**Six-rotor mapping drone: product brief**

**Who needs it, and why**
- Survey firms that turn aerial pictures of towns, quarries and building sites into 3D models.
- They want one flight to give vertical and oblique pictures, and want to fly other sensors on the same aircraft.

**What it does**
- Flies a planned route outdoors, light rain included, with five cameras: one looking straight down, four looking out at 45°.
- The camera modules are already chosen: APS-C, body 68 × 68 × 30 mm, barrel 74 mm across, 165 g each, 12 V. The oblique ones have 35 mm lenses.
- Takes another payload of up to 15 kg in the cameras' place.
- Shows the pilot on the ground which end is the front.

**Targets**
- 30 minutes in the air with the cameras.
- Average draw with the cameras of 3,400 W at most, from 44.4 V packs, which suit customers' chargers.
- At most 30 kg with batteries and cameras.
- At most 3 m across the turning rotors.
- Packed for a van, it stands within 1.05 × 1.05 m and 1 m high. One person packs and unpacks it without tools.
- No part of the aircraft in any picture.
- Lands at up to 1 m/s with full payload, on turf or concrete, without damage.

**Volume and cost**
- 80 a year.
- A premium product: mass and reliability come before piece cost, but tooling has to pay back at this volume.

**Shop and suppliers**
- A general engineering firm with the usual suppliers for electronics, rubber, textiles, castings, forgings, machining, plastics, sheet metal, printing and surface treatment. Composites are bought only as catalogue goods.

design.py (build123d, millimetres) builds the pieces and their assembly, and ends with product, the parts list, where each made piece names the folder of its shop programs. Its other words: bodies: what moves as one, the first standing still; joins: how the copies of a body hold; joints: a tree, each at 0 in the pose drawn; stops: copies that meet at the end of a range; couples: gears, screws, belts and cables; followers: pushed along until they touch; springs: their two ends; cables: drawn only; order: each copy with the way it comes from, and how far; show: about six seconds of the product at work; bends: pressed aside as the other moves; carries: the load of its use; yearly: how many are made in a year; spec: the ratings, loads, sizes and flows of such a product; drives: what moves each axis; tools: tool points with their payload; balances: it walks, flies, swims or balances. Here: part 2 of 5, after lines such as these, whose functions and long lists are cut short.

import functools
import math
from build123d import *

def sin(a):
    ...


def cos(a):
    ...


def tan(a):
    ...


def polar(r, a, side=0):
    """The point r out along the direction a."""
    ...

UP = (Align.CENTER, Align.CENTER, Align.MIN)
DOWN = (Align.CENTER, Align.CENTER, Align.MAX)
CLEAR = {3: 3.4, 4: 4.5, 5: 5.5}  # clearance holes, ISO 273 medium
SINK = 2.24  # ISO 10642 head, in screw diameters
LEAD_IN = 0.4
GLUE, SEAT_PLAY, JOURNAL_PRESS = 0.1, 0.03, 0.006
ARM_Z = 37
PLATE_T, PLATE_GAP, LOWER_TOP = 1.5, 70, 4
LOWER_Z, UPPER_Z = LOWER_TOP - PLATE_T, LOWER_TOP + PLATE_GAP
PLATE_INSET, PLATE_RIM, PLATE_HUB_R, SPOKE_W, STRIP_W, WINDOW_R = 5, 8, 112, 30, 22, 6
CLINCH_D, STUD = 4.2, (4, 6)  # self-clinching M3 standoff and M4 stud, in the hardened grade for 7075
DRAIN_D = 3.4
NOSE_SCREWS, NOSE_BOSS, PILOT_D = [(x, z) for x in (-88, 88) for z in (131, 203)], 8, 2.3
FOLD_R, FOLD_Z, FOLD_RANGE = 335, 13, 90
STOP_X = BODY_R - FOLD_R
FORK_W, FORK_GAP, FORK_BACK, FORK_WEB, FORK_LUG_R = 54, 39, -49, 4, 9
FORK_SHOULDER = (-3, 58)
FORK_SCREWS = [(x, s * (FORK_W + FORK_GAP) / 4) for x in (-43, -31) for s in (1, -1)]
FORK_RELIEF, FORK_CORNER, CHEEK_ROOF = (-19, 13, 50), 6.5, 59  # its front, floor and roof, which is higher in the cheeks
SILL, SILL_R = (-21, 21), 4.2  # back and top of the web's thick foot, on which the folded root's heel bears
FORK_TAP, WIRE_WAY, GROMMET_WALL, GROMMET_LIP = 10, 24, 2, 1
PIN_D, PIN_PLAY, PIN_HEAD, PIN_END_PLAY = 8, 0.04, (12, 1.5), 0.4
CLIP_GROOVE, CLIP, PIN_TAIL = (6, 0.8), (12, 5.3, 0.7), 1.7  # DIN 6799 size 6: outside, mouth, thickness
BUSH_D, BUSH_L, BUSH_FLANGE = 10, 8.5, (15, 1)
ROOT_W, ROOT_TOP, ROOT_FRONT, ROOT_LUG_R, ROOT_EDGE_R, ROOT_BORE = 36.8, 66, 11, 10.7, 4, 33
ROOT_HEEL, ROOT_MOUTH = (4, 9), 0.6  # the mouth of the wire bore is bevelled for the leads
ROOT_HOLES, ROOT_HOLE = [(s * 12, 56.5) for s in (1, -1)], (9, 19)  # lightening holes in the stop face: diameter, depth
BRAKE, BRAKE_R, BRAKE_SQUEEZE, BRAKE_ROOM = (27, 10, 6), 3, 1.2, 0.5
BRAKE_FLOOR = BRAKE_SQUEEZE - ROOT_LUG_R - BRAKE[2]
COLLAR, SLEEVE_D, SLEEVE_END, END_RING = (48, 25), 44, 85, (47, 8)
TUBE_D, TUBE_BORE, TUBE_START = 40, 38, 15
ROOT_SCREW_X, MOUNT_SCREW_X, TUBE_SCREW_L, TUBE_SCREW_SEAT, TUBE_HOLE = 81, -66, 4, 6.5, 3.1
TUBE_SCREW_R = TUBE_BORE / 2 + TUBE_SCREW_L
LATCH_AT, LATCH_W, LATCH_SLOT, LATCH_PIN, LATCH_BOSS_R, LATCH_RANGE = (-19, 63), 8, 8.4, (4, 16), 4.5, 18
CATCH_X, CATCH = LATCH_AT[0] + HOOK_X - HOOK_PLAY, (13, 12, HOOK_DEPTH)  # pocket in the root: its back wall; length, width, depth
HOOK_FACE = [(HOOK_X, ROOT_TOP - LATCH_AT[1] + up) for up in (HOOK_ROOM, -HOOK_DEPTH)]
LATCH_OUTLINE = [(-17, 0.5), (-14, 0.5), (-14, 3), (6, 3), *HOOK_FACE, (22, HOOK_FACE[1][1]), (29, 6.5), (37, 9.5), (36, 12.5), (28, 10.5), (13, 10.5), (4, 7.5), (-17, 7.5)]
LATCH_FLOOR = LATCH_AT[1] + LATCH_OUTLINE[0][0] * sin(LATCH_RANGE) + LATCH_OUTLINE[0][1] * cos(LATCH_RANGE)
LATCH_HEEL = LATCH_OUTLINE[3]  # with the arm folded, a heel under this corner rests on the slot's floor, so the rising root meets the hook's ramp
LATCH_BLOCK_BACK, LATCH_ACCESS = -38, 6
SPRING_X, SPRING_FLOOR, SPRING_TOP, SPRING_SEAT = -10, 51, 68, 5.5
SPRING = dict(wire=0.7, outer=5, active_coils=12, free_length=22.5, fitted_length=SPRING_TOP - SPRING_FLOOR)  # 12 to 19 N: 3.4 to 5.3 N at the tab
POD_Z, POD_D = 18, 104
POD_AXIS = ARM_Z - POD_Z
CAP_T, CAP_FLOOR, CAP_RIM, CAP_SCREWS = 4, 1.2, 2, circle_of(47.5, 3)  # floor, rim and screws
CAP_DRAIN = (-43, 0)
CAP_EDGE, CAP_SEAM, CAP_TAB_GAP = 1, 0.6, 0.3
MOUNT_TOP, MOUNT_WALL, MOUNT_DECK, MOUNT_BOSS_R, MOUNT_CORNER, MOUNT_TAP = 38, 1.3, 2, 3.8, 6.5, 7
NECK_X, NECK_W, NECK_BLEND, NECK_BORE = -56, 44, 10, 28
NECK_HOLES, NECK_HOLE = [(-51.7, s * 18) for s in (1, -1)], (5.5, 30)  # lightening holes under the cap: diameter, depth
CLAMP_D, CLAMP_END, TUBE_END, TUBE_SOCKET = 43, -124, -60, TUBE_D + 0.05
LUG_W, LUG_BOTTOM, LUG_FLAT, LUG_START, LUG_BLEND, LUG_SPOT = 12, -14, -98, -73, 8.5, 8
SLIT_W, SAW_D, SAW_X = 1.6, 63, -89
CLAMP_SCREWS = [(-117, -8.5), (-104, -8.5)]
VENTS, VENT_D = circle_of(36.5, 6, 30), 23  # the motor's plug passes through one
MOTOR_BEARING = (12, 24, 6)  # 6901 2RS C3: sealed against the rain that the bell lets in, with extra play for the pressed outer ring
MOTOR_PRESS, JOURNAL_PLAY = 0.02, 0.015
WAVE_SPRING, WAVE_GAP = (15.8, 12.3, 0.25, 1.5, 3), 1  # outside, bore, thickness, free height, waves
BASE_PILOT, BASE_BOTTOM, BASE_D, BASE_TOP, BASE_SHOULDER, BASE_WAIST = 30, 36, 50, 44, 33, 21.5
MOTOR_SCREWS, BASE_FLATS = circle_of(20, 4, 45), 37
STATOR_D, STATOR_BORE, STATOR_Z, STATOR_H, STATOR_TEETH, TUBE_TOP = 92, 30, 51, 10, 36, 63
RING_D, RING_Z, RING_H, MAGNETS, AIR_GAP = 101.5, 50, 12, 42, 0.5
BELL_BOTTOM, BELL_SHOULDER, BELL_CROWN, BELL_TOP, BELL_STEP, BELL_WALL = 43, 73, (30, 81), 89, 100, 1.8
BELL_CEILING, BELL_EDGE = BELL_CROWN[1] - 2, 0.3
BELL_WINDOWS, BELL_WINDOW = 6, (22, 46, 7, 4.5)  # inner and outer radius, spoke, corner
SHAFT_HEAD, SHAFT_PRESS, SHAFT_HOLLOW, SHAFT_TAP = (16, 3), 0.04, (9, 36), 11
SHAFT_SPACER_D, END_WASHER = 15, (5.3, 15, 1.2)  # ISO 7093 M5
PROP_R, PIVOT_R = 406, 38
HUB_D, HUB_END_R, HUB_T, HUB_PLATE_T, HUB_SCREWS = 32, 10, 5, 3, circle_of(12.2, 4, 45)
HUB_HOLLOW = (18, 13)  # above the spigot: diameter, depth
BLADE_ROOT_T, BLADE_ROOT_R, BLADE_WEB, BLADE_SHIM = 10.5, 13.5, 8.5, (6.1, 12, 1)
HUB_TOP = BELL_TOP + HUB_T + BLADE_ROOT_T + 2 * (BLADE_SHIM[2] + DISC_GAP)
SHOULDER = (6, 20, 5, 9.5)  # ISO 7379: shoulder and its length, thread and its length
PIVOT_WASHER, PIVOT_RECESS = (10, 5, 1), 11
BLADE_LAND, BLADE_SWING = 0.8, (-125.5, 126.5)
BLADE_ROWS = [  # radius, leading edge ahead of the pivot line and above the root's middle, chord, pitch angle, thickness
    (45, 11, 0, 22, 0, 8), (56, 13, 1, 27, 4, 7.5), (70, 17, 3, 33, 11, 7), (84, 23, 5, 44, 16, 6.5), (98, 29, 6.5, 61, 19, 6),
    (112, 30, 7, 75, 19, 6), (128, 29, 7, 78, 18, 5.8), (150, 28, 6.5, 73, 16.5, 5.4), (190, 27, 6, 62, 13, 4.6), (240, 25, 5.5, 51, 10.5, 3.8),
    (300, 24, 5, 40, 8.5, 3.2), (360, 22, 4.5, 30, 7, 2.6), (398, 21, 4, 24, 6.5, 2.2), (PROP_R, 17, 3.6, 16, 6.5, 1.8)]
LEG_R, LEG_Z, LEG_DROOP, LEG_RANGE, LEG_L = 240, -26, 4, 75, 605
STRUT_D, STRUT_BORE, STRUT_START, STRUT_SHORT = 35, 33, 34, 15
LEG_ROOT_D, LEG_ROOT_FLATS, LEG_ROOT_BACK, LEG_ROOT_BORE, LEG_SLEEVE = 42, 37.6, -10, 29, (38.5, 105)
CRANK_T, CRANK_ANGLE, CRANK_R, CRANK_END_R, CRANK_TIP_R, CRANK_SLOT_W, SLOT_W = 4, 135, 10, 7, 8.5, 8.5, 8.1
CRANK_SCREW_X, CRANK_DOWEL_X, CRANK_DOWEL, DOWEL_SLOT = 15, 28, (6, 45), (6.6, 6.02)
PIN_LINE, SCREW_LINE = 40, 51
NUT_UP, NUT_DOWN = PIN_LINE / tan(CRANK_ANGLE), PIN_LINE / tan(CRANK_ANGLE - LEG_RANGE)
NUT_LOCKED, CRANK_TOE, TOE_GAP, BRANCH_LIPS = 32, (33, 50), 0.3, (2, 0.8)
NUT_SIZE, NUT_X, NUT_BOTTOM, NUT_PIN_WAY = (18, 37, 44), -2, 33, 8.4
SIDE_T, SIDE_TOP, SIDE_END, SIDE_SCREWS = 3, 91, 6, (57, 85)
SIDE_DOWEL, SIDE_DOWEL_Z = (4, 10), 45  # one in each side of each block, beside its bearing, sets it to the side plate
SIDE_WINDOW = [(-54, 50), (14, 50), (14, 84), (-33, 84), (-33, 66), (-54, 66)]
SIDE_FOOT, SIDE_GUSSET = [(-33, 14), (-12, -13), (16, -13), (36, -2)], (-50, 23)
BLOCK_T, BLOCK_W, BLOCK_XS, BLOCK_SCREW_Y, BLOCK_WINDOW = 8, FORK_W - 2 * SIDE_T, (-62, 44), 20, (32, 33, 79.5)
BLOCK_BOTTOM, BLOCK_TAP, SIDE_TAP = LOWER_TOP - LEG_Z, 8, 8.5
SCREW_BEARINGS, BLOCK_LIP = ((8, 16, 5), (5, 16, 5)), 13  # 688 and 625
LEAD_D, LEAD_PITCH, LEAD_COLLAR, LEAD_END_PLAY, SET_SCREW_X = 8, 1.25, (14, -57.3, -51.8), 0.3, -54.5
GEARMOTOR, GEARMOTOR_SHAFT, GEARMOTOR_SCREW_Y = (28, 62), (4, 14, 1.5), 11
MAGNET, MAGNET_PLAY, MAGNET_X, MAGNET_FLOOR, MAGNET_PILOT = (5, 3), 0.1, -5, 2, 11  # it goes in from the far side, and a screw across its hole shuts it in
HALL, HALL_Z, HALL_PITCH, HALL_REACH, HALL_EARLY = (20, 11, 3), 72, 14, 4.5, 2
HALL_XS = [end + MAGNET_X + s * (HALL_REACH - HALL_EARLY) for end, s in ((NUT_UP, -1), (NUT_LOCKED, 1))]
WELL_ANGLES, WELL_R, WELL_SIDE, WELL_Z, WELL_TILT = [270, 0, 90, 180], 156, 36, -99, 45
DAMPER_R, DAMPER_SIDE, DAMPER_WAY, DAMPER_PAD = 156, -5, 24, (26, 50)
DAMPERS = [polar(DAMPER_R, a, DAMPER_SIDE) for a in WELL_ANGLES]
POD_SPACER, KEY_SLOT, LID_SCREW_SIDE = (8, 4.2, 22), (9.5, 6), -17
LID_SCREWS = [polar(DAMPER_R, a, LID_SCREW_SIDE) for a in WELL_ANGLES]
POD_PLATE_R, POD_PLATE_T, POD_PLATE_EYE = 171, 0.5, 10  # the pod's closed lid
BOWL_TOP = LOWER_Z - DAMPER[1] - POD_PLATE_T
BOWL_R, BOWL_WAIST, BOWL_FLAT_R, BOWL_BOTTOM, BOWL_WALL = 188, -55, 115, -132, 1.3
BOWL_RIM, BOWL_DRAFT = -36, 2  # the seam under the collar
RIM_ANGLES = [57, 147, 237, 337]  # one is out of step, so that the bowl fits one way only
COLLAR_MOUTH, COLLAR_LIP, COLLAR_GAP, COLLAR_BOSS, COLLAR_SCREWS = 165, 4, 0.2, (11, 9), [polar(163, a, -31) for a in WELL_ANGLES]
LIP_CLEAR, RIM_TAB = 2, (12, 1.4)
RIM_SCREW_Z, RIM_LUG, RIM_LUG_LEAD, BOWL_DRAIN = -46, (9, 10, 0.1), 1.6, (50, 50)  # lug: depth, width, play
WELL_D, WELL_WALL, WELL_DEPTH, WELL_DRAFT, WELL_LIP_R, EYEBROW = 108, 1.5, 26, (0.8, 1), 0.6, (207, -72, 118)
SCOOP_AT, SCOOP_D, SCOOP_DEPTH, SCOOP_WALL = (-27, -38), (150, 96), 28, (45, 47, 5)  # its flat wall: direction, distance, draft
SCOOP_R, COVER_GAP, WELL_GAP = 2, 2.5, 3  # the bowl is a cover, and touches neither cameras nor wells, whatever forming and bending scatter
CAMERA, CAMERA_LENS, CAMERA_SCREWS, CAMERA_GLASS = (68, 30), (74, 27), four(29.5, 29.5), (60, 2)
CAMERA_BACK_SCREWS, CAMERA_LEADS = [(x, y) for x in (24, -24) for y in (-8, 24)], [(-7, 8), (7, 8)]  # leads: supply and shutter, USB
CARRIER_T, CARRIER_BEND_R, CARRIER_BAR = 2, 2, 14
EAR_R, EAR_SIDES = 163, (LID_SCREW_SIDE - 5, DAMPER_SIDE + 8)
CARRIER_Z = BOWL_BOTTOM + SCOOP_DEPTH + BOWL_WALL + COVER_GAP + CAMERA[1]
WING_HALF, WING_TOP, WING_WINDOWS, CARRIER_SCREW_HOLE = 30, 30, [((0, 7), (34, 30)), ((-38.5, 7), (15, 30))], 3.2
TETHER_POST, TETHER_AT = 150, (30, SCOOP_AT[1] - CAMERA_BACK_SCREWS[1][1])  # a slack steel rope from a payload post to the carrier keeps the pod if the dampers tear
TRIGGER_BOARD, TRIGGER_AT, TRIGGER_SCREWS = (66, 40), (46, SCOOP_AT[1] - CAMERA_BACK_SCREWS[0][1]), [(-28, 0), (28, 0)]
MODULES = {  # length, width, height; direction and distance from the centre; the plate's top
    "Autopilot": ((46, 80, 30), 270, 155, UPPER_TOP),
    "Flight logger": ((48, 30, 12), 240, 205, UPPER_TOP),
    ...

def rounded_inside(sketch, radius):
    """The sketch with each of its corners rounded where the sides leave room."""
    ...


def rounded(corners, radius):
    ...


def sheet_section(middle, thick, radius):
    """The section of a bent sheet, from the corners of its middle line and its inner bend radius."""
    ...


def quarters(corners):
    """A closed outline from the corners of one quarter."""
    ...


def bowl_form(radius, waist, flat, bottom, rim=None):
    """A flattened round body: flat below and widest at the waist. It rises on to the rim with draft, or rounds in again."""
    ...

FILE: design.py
# A plane across each well, WELL_DEPTH in front of its floor; z is its camera's line of sight. The well seats are the cameras' faces, which the wells are screwed to.
WELLS = [Plane((*polar(WELL_R, a, WELL_SIDE), WELL_Z), x_dir=(*polar(1, a + 90), 0), z_dir=(*polar(sin(WELL_TILT), a), -cos(WELL_TILT))) for a in WELL_ANGLES]
WELL_SEATS = [Location(w.offset(-WELL_DEPTH - WELL_WALL)) for w in WELLS]
SCOOP_SEAT = Location(Plane((*SCOOP_AT, CARRIER_Z - CAMERA[1]), x_dir=(1, 0, 0), z_dir=(0, 0, -1)))
CAMERA_SEATS = [*WELL_SEATS, SCOOP_SEAT]
RIM_SCREWS = [Plane((*polar(BOWL_R + (RIM_SCREW_Z - BOWL_WAIST) * tan(BOWL_DRAFT), a), RIM_SCREW_Z), x_dir=(*polar(1, a + 90), 0), z_dir=(*polar(cos(BOWL_DRAFT), a), -sin(BOWL_DRAFT))) for a in RIM_ANGLES]
LENS_WAY, SCOOP_WAY, WELL_WAY = CAMERA_LENS[0] + 0.6, CAMERA_LENS[0] + 2 * COVER_GAP, WELL_D + 2 * (WELL_WALL + WELL_GAP)


def scoop_form(wall):
    """The recess round the downward camera: a cone with one flat wall."""
    flare, (direction, distance, draft) = (SCOOP_D[0] - SCOOP_D[1]) / 2 / SCOOP_DEPTH, SCOOP_WALL
    grow, floor = wall * math.hypot(1, flare), BOWL_BOTTOM + SCOOP_DEPTH
    with BuildPart() as scoop:
        with Locations((*SCOOP_AT, BOWL_BOTTOM - 1)):
            Cone(SCOOP_D[0] / 2 + flare + grow, SCOOP_D[1] / 2 + grow - flare * wall, SCOOP_DEPTH + wall + 1, align=UP)
        split(bisect_by=Plane(Vector(*SCOOP_AT, floor) + polar(distance, direction), z_dir=(*polar(cos(draft), direction), sin(draft))).offset(wall), keep=Keep.BOTTOM)
        fillet([e for e in scoop.edges() if e.bounding_box().max.Z > floor - 1 and (e.geom_type != GeomType.LINE or e.center().Z > floor - 1)], SCOOP_R + wall)
    return scoop.part


def dish_form(inset, rim):
    with BuildPart() as form:
        add(bowl_form(BOWL_R - inset, BOWL_WAIST, BOWL_FLAT_R, BOWL_BOTTOM + inset, rim))
        add(scoop_form(inset), mode=Mode.SUBTRACT)
    return form.part


def camera_holes():
    with BuildSketch() as holes:
        Circle(LENS_WAY / 2)
        with Locations(CAMERA_SCREWS):
            Circle(CLEAR[3] / 2)
        with Locations((DAMPER_SIDE - WELL_SIDE, (DAMPER_R - WELL_R) / cos(WELL_TILT) + (WELL_DEPTH + WELL_WALL / 2) * tan(WELL_TILT))):
            SlotOverall(*KEY_SLOT, rotation=90)
    return holes.sketch


def make_camera_bowl():
    with BuildPart() as bowl:
        add(dish_form(0, BOWL_RIM))
        add(dish_form(BOWL_WALL, BOWL_RIM + 1), mode=Mode.SUBTRACT)
        with Locations(WELL_SEATS):
            Cylinder(WELL_WAY / 2, WELL_D, align=UP, mode=Mode.SUBTRACT)
        with Locations(SCOOP_SEAT):
            Cylinder(SCOOP_WAY / 2, SCOOP_DEPTH / 2, mode=Mode.SUBTRACT)
        with Locations(RIM_SCREWS):
            Cylinder(CLEAR[3] / 2, 4 * BOWL_WALL, mode=Mode.SUBTRACT)
        with Locations((*BOWL_DRAIN, BOWL_BOTTOM)):
            Cylinder(DRAIN_D / 2, 4 * BOWL_WALL, mode=Mode.SUBTRACT)
    return bowl.part


def eyebrow_form():
    """The surface on which a well's mouth ends, seen from its seat."""
    return WELL_SEATS[1].inverse() * bowl_form(*EYEBROW, BOWL_BOTTOM + 0.5)


def well_form(inset):
    with BuildPart() as form:
        with BuildSketch(Plane.XY.offset(inset)):
            Circle(WELL_D / 2 + WELL_WALL - inset)
        extrude(amount=WELL_D, taper=-WELL_DRAFT[inset > 0])
        fillet(form.edges().sort_by(Axis.Z)[0], WELL_WALL + 1 - inset)
    return form.part


def make_camera_well():
    """Its mouth is cut aslant; the inner edge of the lip is rounded, so that it fills and doesn't chip."""
    with BuildPart() as well:
        add(well_form(0))
        add(well_form(WELL_WALL), mode=Mode.SUBTRACT)
        add(eyebrow_form(), mode=Mode.INTERSECT)
        bore = well.faces().filter_by(GeomType.CONE).sort_by_distance((0, 0, WELL_DEPTH))[0]
        fillet([e for e in bore.edges() if e.bounding_box().min.Z > WELL_DEPTH / 2], WELL_LIP_R)
        extrude(camera_holes(), WELL_WALL, mode=Mode.SUBTRACT)
    return well.part


def make_pod_collar():
    """Rounds the bowl in to the pod plate; its lip hangs inside the rim, and four screws hold the bowl to lugs on springy tabs."""
    seam = BOWL_RIM + COLLAR_GAP
    outer, round_r = BOWL_R + (BOWL_RIM - BOWL_WAIST) * tan(BOWL_DRAFT), BOWL_TOP - seam
    lip = outer - BOWL_WALL - LIP_CLEAR
    (deep, across, play), lead = RIM_LUG, RIM_LUG_LEAD
    with BuildPart() as collar:
        with BuildSketch(Plane.XZ):
            with BuildLine():
                Polyline((outer - round_r, BOWL_TOP), (COLLAR_MOUTH, BOWL_TOP), (COLLAR_MOUTH, BOWL_TOP - BOWL_WALL), (outer - round_r, BOWL_TOP - BOWL_WALL))
                RadiusArc((outer - round_r, BOWL_TOP - BOWL_WALL), (outer - BOWL_WALL, seam + BOWL_WALL), round_r - BOWL_WALL)
                Polyline((outer - BOWL_WALL, seam + BOWL_WALL), (lip - BOWL_WALL, seam + BOWL_WALL), (lip - BOWL_WALL, BOWL_RIM - COLLAR_LIP), (lip, BOWL_RIM - COLLAR_LIP), (lip, seam), (outer, seam))
                RadiusArc((outer, seam), (outer - round_r, BOWL_TOP), -round_r)
            make_face()
        revolve(axis=Axis.Z)
        with Locations([(x, y, BOWL_TOP) for x, y in COLLAR_SCREWS]):
            Cylinder(COLLAR_BOSS[0] / 2, COLLAR_BOSS[1], align=DOWN)
            Cylinder(4 / 2, COLLAR_BOSS[1], align=DOWN, mode=Mode.SUBTRACT)
        with Locations([screw.offset(-BOWL_WALL - play) for screw in RIM_SCREWS]):
            add(turned([(0, 0), (across / 2 - lead, 0), (across / 2, -lead), (across / 2, -deep), (0, -deep)]))
            with Locations((0, -RIM_TAB[0] / 2, -deep)):
                Box(RIM_TAB[0], RIM_TAB[0] / 2 + BOWL_TOP - BOWL_WALL / 2 - RIM_SCREW_Z - 0.7, RIM_TAB[1], align=(Align.CENTER, Align.MIN, Align.MIN))
            Cylinder(4 / 2, deep, align=DOWN, mode=Mode.SUBTRACT)
    return collar.part


def make_pod_plate():
    with BuildPart() as plate:
        with BuildSketch():
            Circle(POD_PLATE_R)
            Circle(POD_PLATE_EYE, mode=Mode.SUBTRACT)
            with Locations(DAMPERS):
                Circle(CLEAR[4] / 2, mode=Mode.SUBTRACT)
            with Locations(COLLAR_SCREWS + LID_SCREWS):
                Circle(CLEAR[3] / 2, mode=Mode.SUBTRACT)
        extrude(amount=POD_PLATE_T)
    return plate.part


# The wing that lies toward +x: its middle line, and the plane of the camera's back, which is its underside.
WING = Plane(WELL_SEATS[1]).offset(-CAMERA[1])
WING_MIDDLE = WING.offset(-CARRIER_T / 2).origin
WING_FOLDS = [(WING_MIDDLE.X + (z - WING_MIDDLE.Z) / tan(WELL_TILT), z) for z in (CARRIER_Z + CARRIER_T / 2, BOWL_TOP - CARRIER_T / 2)]
WING_SIDES = (EAR_SIDES[0], WELL_SIDE + WING_HALF)
FLOOR_HALF = WING_FOLDS[0][0] - 2 * CARRIER_BEND_R


def carrier_floor():
    """A rim, a bar under each row of the downward camera's screws, and a cross under the hub."""
    corners = [polar(FLOOR_HALF, a, side) for a in WELL_ANGLES for side in WING_SIDES]
    screws = [(SCOOP_AT[0] + x, SCOOP_AT[1] - y) for x, y in CAMERA_BACK_SCREWS]
    with BuildSketch() as windows:
        Polygon(*corners, align=None)
        offset(amount=-CARRIER_BAR, kind=Kind.INTERSECTION)
        with Locations([(0, y) for y in (screws[0][1], screws[1][1], MODULES["Camera hub"][2])]):
            Rectangle(2 * FLOOR_HALF, CARRIER_BAR, mode=Mode.SUBTRACT)
        Rectangle(CARRIER_BAR, 2 * FLOOR_HALF, mode=Mode.SUBTRACT)
        rounded_inside(windows, CARRIER_T)
    with BuildSketch() as floor:
        Polygon(*corners, align=None)
        add(windows.sketch, mode=Mode.SUBTRACT)
        with Locations(screws):
            Circle(CARRIER_SCREW_HOLE / 2, mode=Mode.SUBTRACT)
        with Locations(TETHER_AT):
            Circle(CLEAR[4] / 2, mode=Mode.SUBTRACT)
        with Locations(TRIGGER_AT):
            with Locations(TRIGGER_SCREWS):
                Circle(CLINCH_D / 2, mode=Mode.SUBTRACT)
    return floor.sketch


def wing_cuts():
    """What is cut from a wing, about the middle of the camera's back: its windows and holes, and all beside the ear."""
    ear = EAR_SIDES[1] - WELL_SIDE
    with BuildSketch() as cuts:
        Polygon((ear, WING_TOP + CARRIER_BAR), (ear + CARRIER_BAR, WING_TOP), (2 * WING_HALF, WING_TOP), (2 * WING_HALF, 3 * WING_TOP), (ear, 3 * WING_TOP), align=None)
        for centre, size in WING_WINDOWS:
            with Locations(centre):
                RectangleRounded(*size, WINDOW_R)
        with Locations(CAMERA_BACK_SCREWS):
            Circle(CARRIER_SCREW_HOLE / 2)
    return cuts.sketch


def make_camera_carrier():
    with BuildPart() as wing:
        with BuildSketch(Plane.XZ.offset(-WING_SIDES[1])):
            add(sheet_section([(FLOOR_HALF, WING_FOLDS[0][1]), *WING_FOLDS, (EAR_R, WING_FOLDS[1][1])], CARRIER_T, CARRIER_BEND_R))
        extrude(amount=WING_SIDES[1] - WING_SIDES[0])
        extrude(WING * wing_cuts(), WING_TOP, both=True, mode=Mode.SUBTRACT)
        with Locations((DAMPER_R, DAMPER_SIDE, BOWL_TOP)):
            Cylinder(CLEAR[4] / 2, 4 * CARRIER_T, mode=Mode.SUBTRACT)
        with Locations((DAMPER_R, LID_SCREW_SIDE, BOWL_TOP)):
            Cylinder(PILOT_D / 2, 4 * CARRIER_T, mode=Mode.SUBTRACT)
    with BuildPart() as carrier:
        extrude(Plane.XY.offset(CARRIER_Z) * carrier_floor(), CARRIER_T)
        with PolarLocations(0, len(WELL_ANGLES)):
            add(wing.part)
    return carrier.part


# ================================================================ Arm fold
def turned(profile, axis=Axis.Z):
    """A round piece from its half section: (radius, z) about Z, or (x, radius) about X."""
    with BuildPart() as piece:
        with BuildSketch(Plane.XZ):
            Polygon(*profile, align=None)
        revolve(axis=axis)
    return piece.part


def corner_at(sketch, *points):
    return [sketch.vertices().sort_by_distance((*p, 0))[0] for p in points]


def fork_side():
    """The fork from the side: a lug round the pin, and a relief between the two screwed feet."""
    with BuildSketch() as side:
        with BuildLine():
            Polyline((0, LOWER_TOP), (FORK_BACK, LOWER_TOP), (FORK_BACK, UPPER_Z), (STOP_X, UPPER_Z), FORK_SHOULDER, (FORK_LUG_R * cos(15), FOLD_Z + FORK_LUG_R * sin(15)))
            RadiusArc((FORK_LUG_R * cos(15), FOLD_Z + FORK_LUG_R * sin(15)), (0, LOWER_TOP), FORK_LUG_R)
        make_face()
        with Locations((FORK_RELIEF[0], FORK_RELIEF[1])):
            RectangleRounded(FORK_W, FORK_RELIEF[2] - FORK_RELIEF[1], FORK_CORNER, align=(Align.MAX, Align.MIN), mode=Mode.SUBTRACT)
    return side.sketch


def fork_hollow():
    """The room between the cheeks behind the web, seen along the arm; the latch block hangs in it."""
    with BuildSketch() as hollow:
        with Locations((0, LOWER_TOP - 10)):
            Rectangle(FORK_GAP, PLATE_GAP + 20, align=(Align.CENTER, Align.MIN))
        with Locations((0, FORK_RELIEF[2])):
            RectangleRounded(LATCH_PIN[1], PLATE_GAP, 2, align=(Align.CENTER, Align.MIN), mode=Mode.SUBTRACT)
    return hollow.sketch


def cheek_relief():
    with BuildSketch() as relief:
        with Locations((FORK_RELIEF[0], CHEEK_ROOF)):
            RectangleRounded(FORK_W, CHEEK_ROOF - ARM_Z, FORK_CORNER, align=(Align.MAX, Align.MAX))
    return relief.sketch


def over_sill():
    """The room above the sill, seen along the arm."""
    with BuildSketch() as room:
        with Locations((0, SILL[1])):
            RectangleRounded(FORK_GAP, PLATE_GAP, SILL_R, align=(Align.CENTER, Align.MIN))
    return room.sketch


def brake_outline(room=0):
    with BuildSketch() as outline:
        RectangleRounded(BRAKE[0] + 2 * room, BRAKE[1] + 2 * room, BRAKE_R + room)
    return outline.sketch


def make_fold_brake():
    """As cut, before it is squeezed."""
    with BuildPart() as pad:
        extrude(brake_outline(), BRAKE[2])
    return pad.part


def make_arm_fork():
    with BuildPart() as fork:
        with BuildSketch(Plane.XZ):
            add(fork_side())
        extrude(amount=FORK_W / 2, both=True)
        with Locations((STOP_X, 0, ARM_Z)):
            Box(FORK_W, FORK_GAP, 2 * PLATE_GAP, align=(Align.MIN, Align.CENTER, Align.CENTER), mode=Mode.SUBTRACT)
        with BuildSketch(Plane.YZ.offset(SILL[0])):
            add(fork_hollow())
        extrude(amount=FORK_BACK, mode=Mode.SUBTRACT)
        with BuildSketch(Plane.YZ.offset(SILL[0])):
            add(fork_hollow())
            add(over_sill(), mode=Mode.INTERSECT)
        extrude(amount=STOP_X - FORK_WEB - SILL[0], mode=Mode.SUBTRACT)
        for s in (1, -1):
            extrude(Plane.XZ.offset(s * FORK_GAP / 2) * cheek_relief(), s * FORK_W, mode=Mode.SUBTRACT)
        extrude(Plane.YZ.offset(BRAKE_FLOOR) * Pos(0, FOLD_Z) * brake_outline(BRAKE_ROOM), BRAKE[2], mode=Mode.SUBTRACT)
        with Locations((LATCH_BLOCK_BACK, 0, ARM_Z)):
            Box(FORK_W, FORK_GAP, 2 * PLATE_GAP, align=(Align.MAX, Align.CENTER, Align.CENTER), mode=Mode.SUBTRACT)
        with Locations(Plane.YZ * Pos(0, ARM_Z)):
            Cylinder(WIRE_WAY / 2, FORK_W, mode=Mode.SUBTRACT)
        with Locations((0, 0, LATCH_FLOOR)):
            Box(-2 * FORK_BACK, LATCH_SLOT, PLATE_GAP, align=UP, mode=Mode.SUBTRACT)
        with Locations((LATCH_AT[0] + SPRING_X, 0, SPRING_FLOOR)):
            Cylinder(SPRING_SEAT / 2, PLATE_GAP, align=UP, mode=Mode.SUBTRACT)
        with Locations(Plane.XZ * Pos(0, FOLD_Z)):
            Cylinder(PIN_D / 2, FORK_W, mode=Mode.SUBTRACT)
        with Locations(Plane.XZ * Pos(*LATCH_AT)):
            Cylinder(LATCH_PIN[0] / 2, LATCH_PIN[1] + 1, mode=Mode.SUBTRACT)
        for s in (1, -1):
            with Locations(Plane.XZ * Pos(*LATCH_AT, s * (FORK_W + FORK_GAP) / 4)):
                Cylinder(LATCH_ACCESS / 2, (FORK_W - FORK_GAP) / 2, mode=Mode.SUBTRACT)
        with Locations([(x, y, LOWER_TOP) for x, y in FORK_SCREWS]):
            Cylinder(4 / 2, FORK_RELIEF[1] - LOWER_TOP + 1, align=UP, mode=Mode.SUBTRACT)
        with Locations([Pos(x, y, UPPER_Z) for x, y in FORK_SCREWS]):
            add(tapped(4, FORK_TAP), mode=Mode.SUBTRACT)
    return fork.part


PITCH = {3: 0.5, 4: 0.7, 5: 0.8, 8: 1.25}


def tapped(d, depth):
    """A blind thread that goes down from the origin, with the tapping drill's run-out and point."""
    core, end = (d - PITCH[d]) / 2, depth + 2.5 * PITCH[d]
    return turned([(0, 0), (0, -end - core * tan(31)), (core, -end), (core, -depth), (d / 2, -depth), (d / 2, 0)])


def root_side():
    """The root's knuckle from the side: stop face, lug round the pin, and the heel that ends the fold."""
    with BuildSketch() as side:
        Polygon((STOP_X, ROOT_TOP), (STOP_X, FOLD_Z + ROOT_LUG_R), *[(ROOT_LUG_R * cos(a), FOLD_Z + ROOT_LUG_R * sin(a)) for a in (185, 272)], (ROOT_HEEL[0], FOLD_Z + STOP_X),
                (ROOT_HEEL[1], FOLD_Z + STOP_X), (ROOT_FRONT, FOLD_Z + STOP_X + ROOT_FRONT - ROOT_HEEL[1]), (ROOT_FRONT, ROOT_TOP), align=None)
        with Locations((0, FOLD_Z)):
            Circle(ROOT_LUG_R)
        fillet(corner_at(side, (STOP_X, ROOT_TOP)), ROOT_EDGE_R)
    return side.sketch


ROOT_PROFILE = [(ROOT_FRONT, COLLAR[0] / 2), (COLLAR[1], COLLAR[0] / 2), (COLLAR[1] + 2, SLEEVE_D / 2), (SLEEVE_END - END_RING[1] - 3, SLEEVE_D / 2),
                (SLEEVE_END - END_RING[1], END_RING[0] / 2), (SLEEVE_END - LEAD_IN, END_RING[0] / 2), (SLEEVE_END, END_RING[0] / 2 - LEAD_IN)]
ROOT_SOCKET = [(SLEEVE_END, (TUBE_D + GLUE) / 2 + LEAD_IN), (SLEEVE_END - LEAD_IN, (TUBE_D + GLUE) / 2), (TUBE_START, (TUBE_D + GLUE) / 2), (TUBE_START, ROOT_BORE / 2)]
ROOT_WAY = [(STOP_X, ROOT_BORE / 2 + ROOT_MOUTH), (STOP_X + ROOT_MOUTH, ROOT_BORE / 2)]
ROOT_SCREWS = [Location((ROOT_SCREW_X, s * TUBE_SCREW_R, ARM_Z), (-90 * s, 0, 0)) for s in (1, -1)]


def catch_pocket():
    with BuildSketch() as pocket:
        with Locations((CATCH_X, 0)):
            RectangleRounded(*CATCH[:2], 2.1, align=(Align.MIN, Align.CENTER))
    return pocket.sketch


def make_arm_root():
    with BuildPart() as root:
        with BuildSketch(Plane.XZ):
            add(root_side())
        extrude(amount=ROOT_W / 2, both=True)
        with Locations((0, 0, ARM_Z)):
            add(turned([(ROOT_FRONT, 0), *ROOT_PROFILE, (SLEEVE_END, 0)], Axis.X))
            add(turned([(SLEEVE_END, 0), *ROOT_SOCKET, *ROOT_WAY[::-1], (STOP_X, 0)], Axis.X), mode=Mode.SUBTRACT)
        with Locations(Plane.XZ * Pos(0, FOLD_Z)):
            Cylinder(BUSH_D / 2, FORK_W, mode=Mode.SUBTRACT)
        with Locations([Plane.YZ.offset(STOP_X) * Pos(y, z) for y, z in ROOT_HOLES]):
            Cylinder(ROOT_HOLE[0] / 2, ROOT_HOLE[1], align=UP, mode=Mode.SUBTRACT)
        with BuildSketch(Plane.XY.offset(ROOT_TOP)):
            add(catch_pocket())
        extrude(amount=-CATCH[2], mode=Mode.SUBTRACT)
        with Locations(Plane.XZ * Pos(ROOT_SCREW_X, ARM_Z)):
            Cylinder(3 / 2, COLLAR[0], mode=Mode.SUBTRACT)
        with Locations(ROOT_SCREWS):
            Cylinder(TUBE_SCREW_SEAT / 2, TUBE_SCREW_L, align=UP, mode=Mode.SUBTRACT)
    return root.part


def latch_side():
    with BuildSketch() as side:
        Polygon(*LATCH_OUTLINE, align=None)
        Circle(LATCH_BOSS_R)
        with Locations(LATCH_HEEL):
            Rectangle(LATCH_HEEL[0], LATCH_HEEL[1] + LATCH_BOSS_R, align=(Align.MAX, Align.MAX))
        foot = math.sqrt(LATCH_BOSS_R**2 - LATCH_OUTLINE[2][1] ** 2)
        fillet(corner_at(side, LATCH_OUTLINE[2], HOOK_FACE[0], LATCH_HEEL, (-foot, LATCH_OUTLINE[2][1])), 1.6)
        fillet(corner_at(side, LATCH_OUTLINE[7], *LATCH_OUTLINE[10:13]), 5)
        fillet(corner_at(side, *LATCH_OUTLINE[8:10]), 1.2)
    return side.sketch


def make_arm_latch():
    with BuildPart() as latch:
        with BuildSketch(Plane.XZ):
            add(latch_side())
            Circle(LATCH_PIN[0] / 2 + 0.05, mode=Mode.SUBTRACT)
        extrude(amount=LATCH_W / 2, both=True)
        with Locations((SPRING_X, 0, SPRING_TOP - LATCH_AT[1])):
            Cylinder(SPRING_SEAT / 2, 5, align=DOWN, mode=Mode.SUBTRACT)
    return latch.part


def tube(outer, inner, length):
    with BuildPart() as piece:
        with BuildSketch():
            Circle(outer / 2)
            Circle(inner / 2, mode=Mode.SUBTRACT)
        extrude(amount=length)
    return piece.part


def make_latch_spring():
    return tube(SPRING["outer"], SPRING["outer"] - 2 * SPRING["wire"], SPRING["fitted_length"])


PIN_GRIP = FORK_W + PIN_END_PLAY
PIN_R = (PIN_D - PIN_PLAY) / 2
PIN_END = PIN_GRIP + CLIP_GROOVE[1] + PIN_TAIL


def make_hinge_pin():
    groove = [(PIN_R, PIN_GRIP), (CLIP_GROOVE[0] / 2, PIN_GRIP), (CLIP_GROOVE[0] / 2, PIN_GRIP + CLIP_GROOVE[1]), (PIN_R, PIN_GRIP + CLIP_GROOVE[1])]
    return turned([(0, -PIN_HEAD[1]), (PIN_HEAD[0] / 2, -PIN_HEAD[1]), (PIN_HEAD[0] / 2, 0), (PIN_R, 0), *groove, (PIN_R, PIN_END - LEAD_IN), (PIN_R - LEAD_IN, PIN_END), (0, PIN_END)])


# ================================================================ Motor pod
def pod_outline(end=NECK_X):
    """The pod from below: a circle that runs out into a neck toward the arm."""
    with BuildSketch() as outline:
        Circle(POD_D / 2)
        Rectangle(-NECK_X + NECK_BLEND, NECK_W, align=(Align.MAX, Align.CENTER))
        meet = -math.sqrt(POD_D**2 - NECK_W**2) / 2
        fillet(corner_at(outline, (meet, NECK_W / 2), (meet, -NECK_W / 2)), NECK_BLEND)
        with Locations((end, 0)):
            Rectangle(POD_D, POD_D, align=(Align.MAX, Align.CENTER), mode=Mode.SUBTRACT)
    return outline.sketch


def pod_room(wall):
    """The hollow of mount and cap, which passes round the screw bosses."""
    with BuildSketch() as room:
        Circle(POD_D / 2 - wall)
        for x, y in CAP_SCREWS:
            with Locations(Location((x, y), math.degrees(math.atan2(y, x)))):
                SlotCenterPoint((MOUNT_BOSS_R, 0), (0, 0), 2 * MOUNT_BOSS_R, mode=Mode.SUBTRACT)
        offset(amount=-MOUNT_CORNER)
        offset(amount=MOUNT_CORNER)
    return room.sketch


CLAMP_BOTTOM = POD_AXIS - CLAMP_D / 2
SAW_Z = CLAMP_BOTTOM + 4 - SAW_D / 2


LUG_TAPER = [(LUG_FLAT, LUG_BOTTOM), (LUG_START, POD_AXIS - TUBE_SCREW_R), (NECK_X, POD_AXIS - TUBE_SCREW_R)]


def clamp_section():
    """The sleeve round the tube, and the lug under it that two screws pinch."""
    with BuildSketch() as section:
        with Locations((0, POD_AXIS)):
            Circle(CLAMP_D / 2)
            Rectangle(LUG_W, POD_AXIS - LUG_BOTTOM, align=(Align.CENTER, Align.MAX))
        foot = POD_AXIS - math.sqrt(CLAMP_D**2 - LUG_W**2) / 2
        fillet(corner_at(section, (LUG_W / 2, foot), (-LUG_W / 2, foot)), LUG_BLEND)
    return section.sketch

def make_motor_mount():
    with BuildPart() as mount:
        with BuildSketch(Plane.YZ.offset(NECK_X)):
            add(clamp_section())
        extrude(amount=CLAMP_END - NECK_X)
        with BuildSketch(Plane.XZ) as taper:
            Polygon(*LUG_TAPER[::-1], (LUG_FLAT, LUG_BOTTOM - 5), (NECK_X, LUG_BOTTOM - 5), align=None)
            fillet(corner_at(taper, LUG_TAPER[1]), 20)
        extrude(amount=CLAMP_D / 2, both=True, mode=Mode.SUBTRACT)
        with BuildSketch(Plane.XY.offset(CAP_T)):
            add(pod_outline())
        extrude(amount=MOUNT_TOP - CAP_T)
        with BuildSketch(Plane.XY.offset(CAP_T)):
            add(pod_room(MOUNT_WALL))
        extrude(amount=MOUNT_TOP - MOUNT_DECK - CAP_T, mode=Mode.SUBTRACT)
        with Locations([(x, y, CAP_T) for x, y in NECK_HOLES]):
            Cylinder(NECK_HOLE[0] / 2, NECK_HOLE[1], align=UP, mode=Mode.SUBTRACT)
        with BuildSketch(Plane.XY.offset(MOUNT_TOP)):
            Circle(BASE_PILOT / 2)
            with Locations(VENTS):
                Circle(VENT_D / 2)
            with Locations(MOTOR_SCREWS):
                Circle(CLEAR[4] / 2)
        extrude(amount=-MOUNT_DECK, mode=Mode.SUBTRACT)
        with Locations(Plane.YZ.offset(CLAMP_END) * Pos(0, POD_AXIS)):
            Cylinder(TUBE_SOCKET / 2, TUBE_END - CLAMP_END, align=UP, mode=Mode.SUBTRACT)
            Cone(TUBE_D / 2 + LEAD_IN, TUBE_D / 2, LEAD_IN, align=UP, mode=Mode.SUBTRACT)
            Cylinder(NECK_BORE / 2, -CLAMP_END - POD_D / 2 + 6, align=UP, mode=Mode.SUBTRACT)
        with BuildSketch(Plane.XZ):
            SlotCenterPoint((CLAMP_END, SAW_Z), (SAW_X, SAW_Z), SAW_D)
        extrude(amount=SLIT_W / 2, both=True, mode=Mode.SUBTRACT)
        with Locations([Plane.XZ * Pos(x, z) for x, z in CLAMP_SCREWS]):
            Cylinder(CLEAR[4] / 2, LUG_W / 2, align=UP, mode=Mode.SUBTRACT)
            Cylinder(4 / 2, LUG_W, align=DOWN, mode=Mode.SUBTRACT)
            with Locations((0, 0, LUG_W / 2)):
                Cylinder(LUG_SPOT / 2, LUG_W, align=UP, mode=Mode.SUBTRACT)
        with Locations([Location((x, y, CAP_T), (180, 0, 0)) for x, y in CAP_SCREWS]):
            add(tapped(3, MOUNT_TAP), mode=Mode.SUBTRACT)
        with Locations((MOUNT_SCREW_X, 0, POD_AXIS)):
            Cylinder(3 / 2, CLAMP_D, align=DOWN, mode=Mode.SUBTRACT)
    return mount.part


def countersunk(d, through):
    """A clearance hole down from the origin for an ISO 10642 screw."""
    top, clear = SINK * d / 2, CLEAR[d] / 2
    return turned([(0, 0), (0, -through), (clear, -through), (clear, clear - top), (top, 0)])


def make_motor_cap():
    with BuildPart() as cap:
        with BuildSketch():
            add(pod_outline(NECK_X + CAP_TAB_GAP))
        extrude(amount=CAP_T)
        chamfer(cap.edges().group_by(Axis.Z)[0], CAP_EDGE)
        chamfer(cap.edges().group_by(Axis.Z)[-1], CAP_SEAM)
        with BuildSketch(Plane.XY.offset(CAP_FLOOR)):
            add(pod_room(CAP_RIM))
        extrude(amount=CAP_T, mode=Mode.SUBTRACT)
        with Locations([Location((x, y, 0), (180, 0, 0)) for x, y in CAP_SCREWS]):
            add(countersunk(3, CAP_T), mode=Mode.SUBTRACT)
        with Locations(CAP_DRAIN):
            Cylinder(DRAIN_D / 2, 2 * CAP_T, mode=Mode.SUBTRACT)
    return cap.part


SEAT_R = (MOTOR_BEARING[1] - MOTOR_PRESS) / 2
PILOT_R, STATOR_SEAT_R = (BASE_PILOT - 0.05) / 2, (STATOR_BORE - 0.06) / 2
BASE_LOWER = [(PILOT_R - LEAD_IN, BASE_BOTTOM), (PILOT_R, BASE_BOTTOM + LEAD_IN), (PILOT_R, MOUNT_TOP), (BASE_D / 2, MOUNT_TOP)]
BASE_UPPER = [(BASE_D / 2, BASE_TOP), (BASE_SHOULDER / 2, BASE_TOP), (BASE_SHOULDER / 2, STATOR_Z), (STATOR_SEAT_R, STATOR_Z), (STATOR_SEAT_R, TUBE_TOP - LEAD_IN), (STATOR_SEAT_R - LEAD_IN, TUBE_TOP)]
UPPER_SEAT = [(SEAT_R + LEAD_IN, TUBE_TOP), (SEAT_R, TUBE_TOP - LEAD_IN), (SEAT_R, TUBE_TOP - MOTOR_BEARING[2]), (BASE_WAIST / 2, TUBE_TOP - MOTOR_BEARING[2])]
LOWER_SEAT = [(SEAT_R + LEAD_IN, BASE_BOTTOM), (SEAT_R, BASE_BOTTOM + LEAD_IN), (SEAT_R, BASE_BOTTOM + MOTOR_BEARING[2]), (BASE_WAIST / 2, BASE_BOTTOM + MOTOR_BEARING[2])]


def make_motor_base():
    with BuildPart() as base:
        add(turned(BASE_LOWER + BASE_UPPER + UPPER_SEAT + LOWER_SEAT[::-1]))
        Box(BASE_FLATS, BASE_FLATS, TUBE_TOP, align=UP, mode=Mode.INTERSECT)
        with Locations([(x, y, MOUNT_TOP) for x, y in MOTOR_SCREWS]):
            Cylinder(4 / 2, BASE_TOP - MOUNT_TOP, align=UP, mode=Mode.SUBTRACT)
    return base.part


RING_SEAT_R, SHAFT_R = (RING_D + 0.06) / 2, MOTOR_BEARING[0] / 2
BELL_OUTSIDE = [(HUB_D / 2 - LEAD_IN, BELL_TOP), (HUB_D / 2, BELL_TOP - LEAD_IN), (HUB_D / 2, BELL_CROWN[1]), BELL_CROWN, (POD_D / 2 - 2, BELL_SHOULDER + 1), (POD_D / 2, BELL_SHOULDER - 1)]
BELL_HEM = [(POD_D / 2, BELL_BOTTOM + BELL_EDGE), (POD_D / 2 - BELL_EDGE, BELL_BOTTOM)]
BELL_INSIDE = [(RING_SEAT_R + 0.3, BELL_BOTTOM), (RING_SEAT_R, BELL_BOTTOM + 0.8), (RING_SEAT_R, RING_Z + RING_H), (BELL_STEP / 2, RING_Z + RING_H),
               (BELL_STEP / 2, BELL_SHOULDER + 1 - BELL_WALL), (BELL_CROWN[0], BELL_CEILING), (SHAFT_R, BELL_CEILING)]


def bell_windows():
    inner, outer, spoke, corner = BELL_WINDOW
    with BuildSketch() as windows:
        Circle(outer)
        Circle(inner, mode=Mode.SUBTRACT)
        for k in range(BELL_WINDOWS // 2):
            Rectangle(POD_D, spoke, rotation=k * 360 / BELL_WINDOWS, mode=Mode.SUBTRACT)
        fillet(windows.vertices(), corner)
    return windows.sketch


def make_motor_bell():
    """Balanced to grade G6.3 with its magnet ring and shaft in it, by putty inside the crown."""
    with BuildPart() as bell:
        add(turned([*BELL_OUTSIDE, *BELL_HEM, *BELL_INSIDE, (SHAFT_R, BELL_TOP - LEAD_IN), (SHAFT_R + LEAD_IN, BELL_TOP)]))
        with BuildSketch(Plane.XY.offset(BELL_TOP)):
            add(bell_windows())
            with Locations(HUB_SCREWS):
                Circle(3 / 2)
        extrude(amount=RING_Z + RING_H - BELL_TOP, mode=Mode.SUBTRACT)
    return bell.part


SHAFT_BOTTOM, SHAFT_TOP, SPIGOT_R = BASE_BOTTOM, BELL_TOP + SHAFT_HEAD[1], (SHAFT_HEAD[0] - 0.05) / 2
JOURNAL_R = SHAFT_R - JOURNAL_PLAY / 2
SHAFT_OUTSIDE = [(JOURNAL_R - LEAD_IN, SHAFT_BOTTOM), (JOURNAL_R, SHAFT_BOTTOM + LEAD_IN), (JOURNAL_R, BELL_CEILING - 1), (SHAFT_R + SHAFT_PRESS / 2, BELL_CEILING - 0.5),
                 (SHAFT_R + SHAFT_PRESS / 2, BELL_TOP), (SPIGOT_R, BELL_TOP), (SPIGOT_R, SHAFT_TOP - LEAD_IN), (SPIGOT_R - LEAD_IN, SHAFT_TOP)]


def make_motor_shaft():
    with BuildPart() as shaft:
        hollow = [(SHAFT_HOLLOW[0] / 2, SHAFT_TOP), (SHAFT_HOLLOW[0] / 2, SHAFT_TOP - SHAFT_HOLLOW[1]), (0, SHAFT_TOP - SHAFT_HOLLOW[1] - SHAFT_HOLLOW[0] / 2 * tan(20))]
        add(turned([(0, SHAFT_BOTTOM), *SHAFT_OUTSIDE, *hollow]))
        with Locations(Location((0, 0, SHAFT_BOTTOM), (180, 0, 0))):
            add(tapped(5, SHAFT_TAP), mode=Mode.SUBTRACT)
    return shaft.part


SHAFT_SPACER_BORE, SHAFT_SPACER_L = 12.2, BELL_CEILING - TUBE_TOP - WAVE_GAP


def make_shaft_spacer():
    return tube(SHAFT_SPACER_D, SHAFT_SPACER_BORE, SHAFT_SPACER_L)


# ================================================================ Propeller
PIVOTS = [(PIVOT_R, 0), (-PIVOT_R, 0)]
SHOULDER_FLOOR = HUB_TOP + HUB_PLATE_T - SHOULDER[1]


def hub_outline():
    with BuildSketch() as outline:
        lean = math.degrees(math.acos((HUB_D / 2 - HUB_END_R) / PIVOT_R))
        Polygon(*quarters([(PIVOT_R + HUB_END_R * cos(lean), HUB_END_R * sin(lean)), polar(HUB_D / 2, lean)]), align=None)
        Circle(HUB_D / 2)
        with Locations(PIVOTS):
            Circle(HUB_END_R)
    return outline.sketch


def make_propeller_hub():
    with BuildPart() as hub:
        with BuildSketch(Plane.XY.offset(BELL_TOP)):
            add(hub_outline())
        extrude(amount=HUB_T)
        with Locations((0, 0, BELL_TOP)):
            Cylinder(HUB_D / 2, HUB_TOP - BELL_TOP, align=UP)
        with BuildSketch(Plane.XY.offset(BELL_TOP)):
            Circle(SHAFT_HEAD[0] / 2)
            with Locations(HUB_SCREWS):
                Circle(CLEAR[3] / 2)
            with Locations(PIVOTS):
                Circle((SHOULDER[0] + 0.1) / 2)
        extrude(amount=HUB_TOP - BELL_TOP, mode=Mode.SUBTRACT)
        with Locations((0, 0, HUB_TOP)):
            Cylinder(HUB_HOLLOW[0] / 2, HUB_HOLLOW[1], align=DOWN, mode=Mode.SUBTRACT)
        with Locations([(x, y, SHOULDER_FLOOR) for x, y in PIVOTS]):
            Cylinder(PIVOT_RECESS / 2, HUB_T, align=DOWN, mode=Mode.SUBTRACT)
    return hub.part


def make_hub_plate():
    with BuildPart() as plate:
        with BuildSketch():
            add(hub_outline())
            Circle(SHAFT_HEAD[0] / 2, mode=Mode.SUBTRACT)
            with Locations(HUB_SCREWS):
                Circle(CLEAR[3] / 2, mode=Mode.SUBTRACT)
            with Locations(PIVOTS):
                Circle((SHOULDER[0] + 0.2) / 2, mode=Mode.SUBTRACT)
        extrude(amount=HUB_PLATE_T)
    return plate.part


def blade_edges(row):
    """Leading and trailing edge of one row, as (y, z); the blade points along +x from its pivot and moves toward -y."""
    _, ahead, above, chord, pitch, _ = row
    return (-ahead, above), (chord * cos(pitch) - ahead, above - chord * sin(pitch))


def blade_section(row):
    """A cambered aerofoil with a small land at each edge."""
    x, chord, thick = row[0] - PIVOT_R, row[3], row[5] - BLADE_LAND
    (y0, z0), (y1, z1) = blade_edges(row)
    foil = min(max(chord - 27, 0) / 30, 1) if row[0] < 100 else 1  # the neck is an oval
    skins = []
    for side in (1, -1):
        points = []
        for f in (0, 0.04, 0.15, 0.32, 0.55, 0.8, 0.95, 1):
            half = foil * 1.3 * math.sqrt(f) * (1 - f) + (1 - foil) * math.sqrt(f * (1 - f))
            camber = foil * 0.12 * chord * f * (1 - f)
            points.append(Vector(x, y0 + (y1 - y0) * f, z0 + (z1 - z0) * f + camber + side * (BLADE_LAND / 2 + thick * half)))
        skins.append(points)
    upper, lower = skins
    return Wire([Edge.make_spline(upper, parameters=list(range(8))), Edge.make_line(upper[-1], lower[-1]), Edge.make_spline(lower[::-1], parameters=list(range(8))), Edge.make_line(lower[0], upper[0])])


@functools.cache
def blade_skin():
    return Solid.make_loft([blade_section(row) for row in BLADE_ROWS])


@functools.cache
def make_blade_cw():
    boss, half, web = BLADE_SHIM[1] / 2, BLADE_ROOT_T / 2, BLADE_WEB / 2
    upper = [(BLADE_ROOT_R - web * tan(2), web), (boss, web), (boss - (half - web) * tan(2), half), (0, half)]
    with BuildPart() as blade:
        add(blade_skin())
        add(turned([*[(r, -z) for r, z in upper[::-1]], (BLADE_ROOT_R, 0), *upper]))
        Cylinder((SHOULDER[0] + 0.2) / 2, BLADE_ROOT_T, mode=Mode.SUBTRACT)
    return blade.part


# Every second propeller is mirrored and turns the other way, or the aircraft would spin
def make_blade_ccw():
    with BuildPart() as blade:
        add(mirror(make_blade_cw(), Plane.XZ, mode=Mode.PRIVATE))
    return blade.part


# ================================================================ Leg and retract
def side_plate_outline():
    back, front = BLOCK_XS[0] - SIDE_END, BLOCK_XS[1] + SIDE_END
    ledge = BLOCK_BOTTOM + 0.5
    with BuildSketch() as outline:
        Polygon((back, ledge), (SIDE_GUSSET[0], ledge), (SIDE_FOOT[0][0], SIDE_GUSSET[1]), *SIDE_FOOT, (SIDE_FOOT[-1][0], ledge), (front, ledge), (front, SIDE_TOP), (back, SIDE_TOP), align=None)
        fillet(corner_at(outline, *SIDE_FOOT), 8)
        fillet(corner_at(outline, (back, ledge), (front, ledge), (front, SIDE_TOP), (back, SIDE_TOP)), 2)
    return outline.sketch


HALL_SCREWS = [(x + s * HALL_PITCH / 2, HALL_Z) for x in HALL_XS for s in (-1, 1)]
SIDE_DOWELS, SIDE_DOWEL_PLAY = [(x, SIDE_DOWEL_Z) for x in BLOCK_XS], 0.02


def side_slot():
    with BuildSketch() as slot:
        with Locations(((NUT_UP + NUT_LOCKED) / 2, PIN_LINE)):
            SlotOverall(NUT_LOCKED - NUT_UP + PIN_D, SLOT_W)
    return slot.sketch


def make_retract_side():
    with BuildPart() as side:
        with BuildSketch():
            add(side_plate_outline())
            Circle(PIN_D / 2, mode=Mode.SUBTRACT)
            add(side_slot(), mode=Mode.SUBTRACT)
            add(rounded(SIDE_WINDOW, 5), mode=Mode.SUBTRACT)
            with Locations([(x, z) for x in BLOCK_XS for z in SIDE_SCREWS]):
                Circle(CLEAR[4] / 2, mode=Mode.SUBTRACT)
            with Locations(SIDE_DOWELS):
                Circle((SIDE_DOWEL[0] + SIDE_DOWEL_PLAY) / 2, mode=Mode.SUBTRACT)
            with Locations(HALL_SCREWS):
                Circle(3 / 2, mode=Mode.SUBTRACT)
        extrude(amount=SIDE_T)
    return side.part


BLOCK_SEAT = SCREW_BEARINGS[0][1] + SEAT_PLAY
DOWEL_HOLE = (SIDE_DOWEL[1] - SIDE_T + 0.5, SIDE_DOWEL[1] - SIDE_T + 1.5)  # reamed and drilled depth


def reamed(d, depth, drilled):
    """A blind hole that goes down from the origin, with the rest of its pilot hole."""
    pilot = d / 2 - 0.1
    return turned([(0, 0), (0, -drilled - pilot * tan(31)), (pilot, -drilled), (pilot, -depth), (d / 2, -depth), (d / 2, 0)])


def make_retract_block():
    """x runs through it; the bearing goes in from +x."""
    with BuildPart() as block:
        with BuildSketch(Plane.YZ):
            with Locations((0, BLOCK_BOTTOM)):
                Rectangle(BLOCK_W, PLATE_GAP, align=(Align.CENTER, Align.MIN))
            with Locations((0, BLOCK_WINDOW[2])):
                RectangleRounded(BLOCK_WINDOW[0], BLOCK_WINDOW[1], 4.5, mode=Mode.SUBTRACT)
            with Locations((0, SCREW_LINE)):
                Circle(BLOCK_LIP / 2, mode=Mode.SUBTRACT)
                with GridLocations(2 * GEARMOTOR_SCREW_Y, 0, 2, 1):
                    Circle(CLEAR[3] / 2, mode=Mode.SUBTRACT)
        extrude(amount=BLOCK_T / 2, both=True)
        with Locations(Plane.YZ.offset(BLOCK_T / 2) * Pos(0, SCREW_LINE)):
            Cylinder(BLOCK_SEAT / 2, SCREW_BEARINGS[0][2], align=DOWN, mode=Mode.SUBTRACT)
            Cone(BLOCK_SEAT / 2, BLOCK_SEAT / 2 + LEAD_IN, LEAD_IN, align=DOWN, mode=Mode.SUBTRACT)
        for s in (1, -1):
            dowel, lower, upper = (Location((0, s * BLOCK_W / 2, z), (-90 * s, 0, 0)) for z in (SIDE_DOWEL_Z, *SIDE_SCREWS))
            with Locations(Location((0, s * BLOCK_SCREW_Y, BLOCK_BOTTOM), (180, 0, 0)), Pos(0, s * BLOCK_SCREW_Y, BLOCK_BOTTOM + PLATE_GAP)):
                add(tapped(3, BLOCK_TAP), mode=Mode.SUBTRACT)
            with Locations(dowel):
                add(reamed(SIDE_DOWEL[0], *DOWEL_HOLE), mode=Mode.SUBTRACT)
            with Locations(lower):
                add(tapped(4, SIDE_TAP), mode=Mode.SUBTRACT)
            with Locations(upper):
                Cylinder(4 / 2, SIDE_TAP, align=DOWN, mode=Mode.SUBTRACT)
    return block.part


LEAD_FROM, LEAD_TO = BLOCK_XS[0] + BLOCK_T / 2, BLOCK_XS[1] - BLOCK_T / 2 - LEAD_END_PLAY  # its two shoulders
LEAD_RELIEF = (6.2, 3)
LEAD_THREAD = (LEAD_COLLAR[2] + LEAD_RELIEF[1], LEAD_TO)
LEAD_ENDS = (LEAD_FROM - SCREW_BEARINGS[0][2], LEAD_TO + SCREW_BEARINGS[1][2])
LEAD_SOCKET, LEAD_PILOT = (GEARMOTOR_SHAFT[0] + 0.02, 11.5), (GEARMOTOR_SHAFT[0] - 0.2, 12.5)  # reamed and drilled: diameter, depth
DRIVE_JOURNAL_R, TAIL_JOURNAL_R = ((bore + JOURNAL_PRESS) / 2 for bore, _, _ in SCREW_BEARINGS)
LEAD_MOTOR_END = [(LEAD_ENDS[0], DRIVE_JOURNAL_R - LEAD_IN), (LEAD_ENDS[0] + LEAD_IN, DRIVE_JOURNAL_R), (LEAD_FROM, DRIVE_JOURNAL_R), (LEAD_FROM, 5), (LEAD_COLLAR[1], 5), (LEAD_COLLAR[1], LEAD_COLLAR[0] / 2)]
LEAD_FAR_END = [(LEAD_TO - 0.8, LEAD_D / 2), (LEAD_TO, LEAD_D / 2 - 0.8), (LEAD_TO, TAIL_JOURNAL_R), (LEAD_ENDS[1] - LEAD_IN, TAIL_JOURNAL_R), (LEAD_ENDS[1], TAIL_JOURNAL_R - LEAD_IN)]


def make_lead_screw():
    relief = [(LEAD_COLLAR[2], LEAD_COLLAR[0] / 2), (LEAD_COLLAR[2], LEAD_RELIEF[0] / 2), (LEAD_THREAD[0], LEAD_RELIEF[0] / 2), (LEAD_THREAD[0], LEAD_D / 2)]
    bore, pilot, sized, drilled = LEAD_SOCKET[0] / 2, LEAD_PILOT[0] / 2, LEAD_ENDS[0] + LEAD_SOCKET[1], LEAD_ENDS[0] + LEAD_PILOT[1]
    socket = [(drilled + pilot * tan(31), 0), (drilled, pilot), (sized, pilot), (sized, bore), (LEAD_ENDS[0], bore)]
    with BuildPart() as screw:
        add(turned([*socket, *LEAD_MOTOR_END, *relief, *LEAD_FAR_END, (LEAD_ENDS[1], 0)], Axis.X))
        with Locations((SET_SCREW_X, 0, 0)):
            Cylinder(3 / 2, LEAD_COLLAR[0], align=UP, mode=Mode.SUBTRACT)
    return screw.part


MAGNET_SEAT = Location((MAGNET_X, NUT_SIZE[1] / 2 - MAGNET_FLOOR, HALL_Z), (90, 0, 0))
MAGNET_SCREW = Pos(MAGNET_X, MAGNET_SEAT.position.Y - MAGNET[1] - 3 / 2, NUT_BOTTOM + NUT_SIZE[2])


def make_lead_nut():
    seat = (MAGNET[0] + MAGNET_PLAY) / 2
    with BuildPart() as nut:
        with Locations((NUT_X, 0, NUT_BOTTOM)):
            Box(*NUT_SIZE, align=UP)
        with Locations(Plane.YZ.offset(NUT_X) * Pos(0, SCREW_LINE)):
            Cylinder(LEAD_D / 2, NUT_SIZE[0], mode=Mode.SUBTRACT)
        with Locations(Plane.XZ * Pos(0, PIN_LINE)):
            Cylinder(NUT_PIN_WAY / 2, NUT_SIZE[1], mode=Mode.SUBTRACT)
        with Locations(MAGNET_SEAT):
            add(turned([(0, NUT_SIZE[1]), (0, -seat * tan(31)), (seat, 0), (seat, NUT_SIZE[1])]), mode=Mode.SUBTRACT)
        with Locations(MAGNET_SCREW):
            Cylinder(PILOT_D / 2, MAGNET_PILOT, align=DOWN, mode=Mode.SUBTRACT)
    return nut.part


def lowered(x, z):
    """The point of a crank that lies at x, z of the retract once the leg is down."""
    return polar(x, LEG_DROOP + LEG_RANGE, z)


def crank(hand):
    """Lies along the leg, +x; its slotted horn stands up between the side plates. The screw is sunk on the outer face."""
    horn, reach = CRANK_ANGLE + LEG_DROOP, math.hypot(NUT_UP, PIN_LINE) + 0.5
    toe = [lowered(BLOCK_XS[1] - BLOCK_T / 2 - TOE_GAP, z) for z in CRANK_TOE]
    with BuildPart() as plate:
        with BuildSketch(Plane.XZ) as outline:
            Circle(CRANK_R)
            with Locations((CRANK_DOWEL_X, 0)):
                Circle(CRANK_END_R)
            with Locations(polar(reach, horn)):
                Circle(CRANK_TIP_R)
            Polygon(polar(0, horn, CRANK_R), (0, -CRANK_R), (CRANK_DOWEL_X, -CRANK_END_R), (CRANK_DOWEL_X + CRANK_END_R * cos(50), CRANK_END_R * sin(50)), *toe,
                    polar(reach + CRANK_TIP_R * cos(20), horn, -CRANK_TIP_R * sin(20)), polar(reach, horn, CRANK_TIP_R), align=None)
            fillet(corner_at(outline, *toe), 3)
            Circle(BUSH_D / 2, mode=Mode.SUBTRACT)
            with Locations((CRANK_DOWEL_X, 0)):
                SlotOverall(*DOWEL_SLOT, mode=Mode.SUBTRACT)
            with Locations(polar((PIN_LINE - 0.5 + reach) / 2, horn)):
                SlotCenterToCenter(reach - PIN_LINE + 0.5, CRANK_SLOT_W, horn, mode=Mode.SUBTRACT)
            with Locations(lowered((NUT_DOWN + NUT_LOCKED + 0.5) / 2, PIN_LINE)):
                SlotCenterToCenter(NUT_LOCKED + 0.5 - NUT_DOWN, SLOT_W, LEG_DROOP + LEG_RANGE, mode=Mode.SUBTRACT)
            for s, radius in zip((-1, 1), BRANCH_LIPS):
                lip = NUT_DOWN + CRANK_SLOT_W / 2 / sin(CRANK_ANGLE - LEG_RANGE) + s * SLOT_W / 2 / tan(CRANK_ANGLE - LEG_RANGE)
                fillet(corner_at(outline, lowered(lip, PIN_LINE + s * SLOT_W / 2)), radius)
        extrude(amount=CRANK_T / 2, both=True)
        with Locations(Location((CRANK_SCREW_X, hand * CRANK_T / 2, 0), (-90 * hand, 0, 0))):
            add(countersunk(4, CRANK_T), mode=Mode.SUBTRACT)
    return plate.part


def make_crank_left():
    return crank(1)


def make_crank_right():
    return crank(-1)


LEG_ROOT_OUTSIDE = [(LEG_ROOT_BACK, LEG_ROOT_D / 2), (STRUT_START + 2, LEG_ROOT_D / 2), (STRUT_START + 5, LEG_SLEEVE[0] / 2), (LEG_SLEEVE[1] - 1, LEG_SLEEVE[0] / 2), (LEG_SLEEVE[1], LEG_SLEEVE[0] / 2 - 0.6)]
LEG_ROOT_SOCKET = [(LEG_SLEEVE[1], (STRUT_D + GLUE) / 2 + LEAD_IN), (LEG_SLEEVE[1] - LEAD_IN, (STRUT_D + GLUE) / 2), (STRUT_START, (STRUT_D + GLUE) / 2), (STRUT_START, LEG_ROOT_BORE / 2)]
LEG_FLAT_END = CRANK_DOWEL_X + CRANK_END_R + 0.5
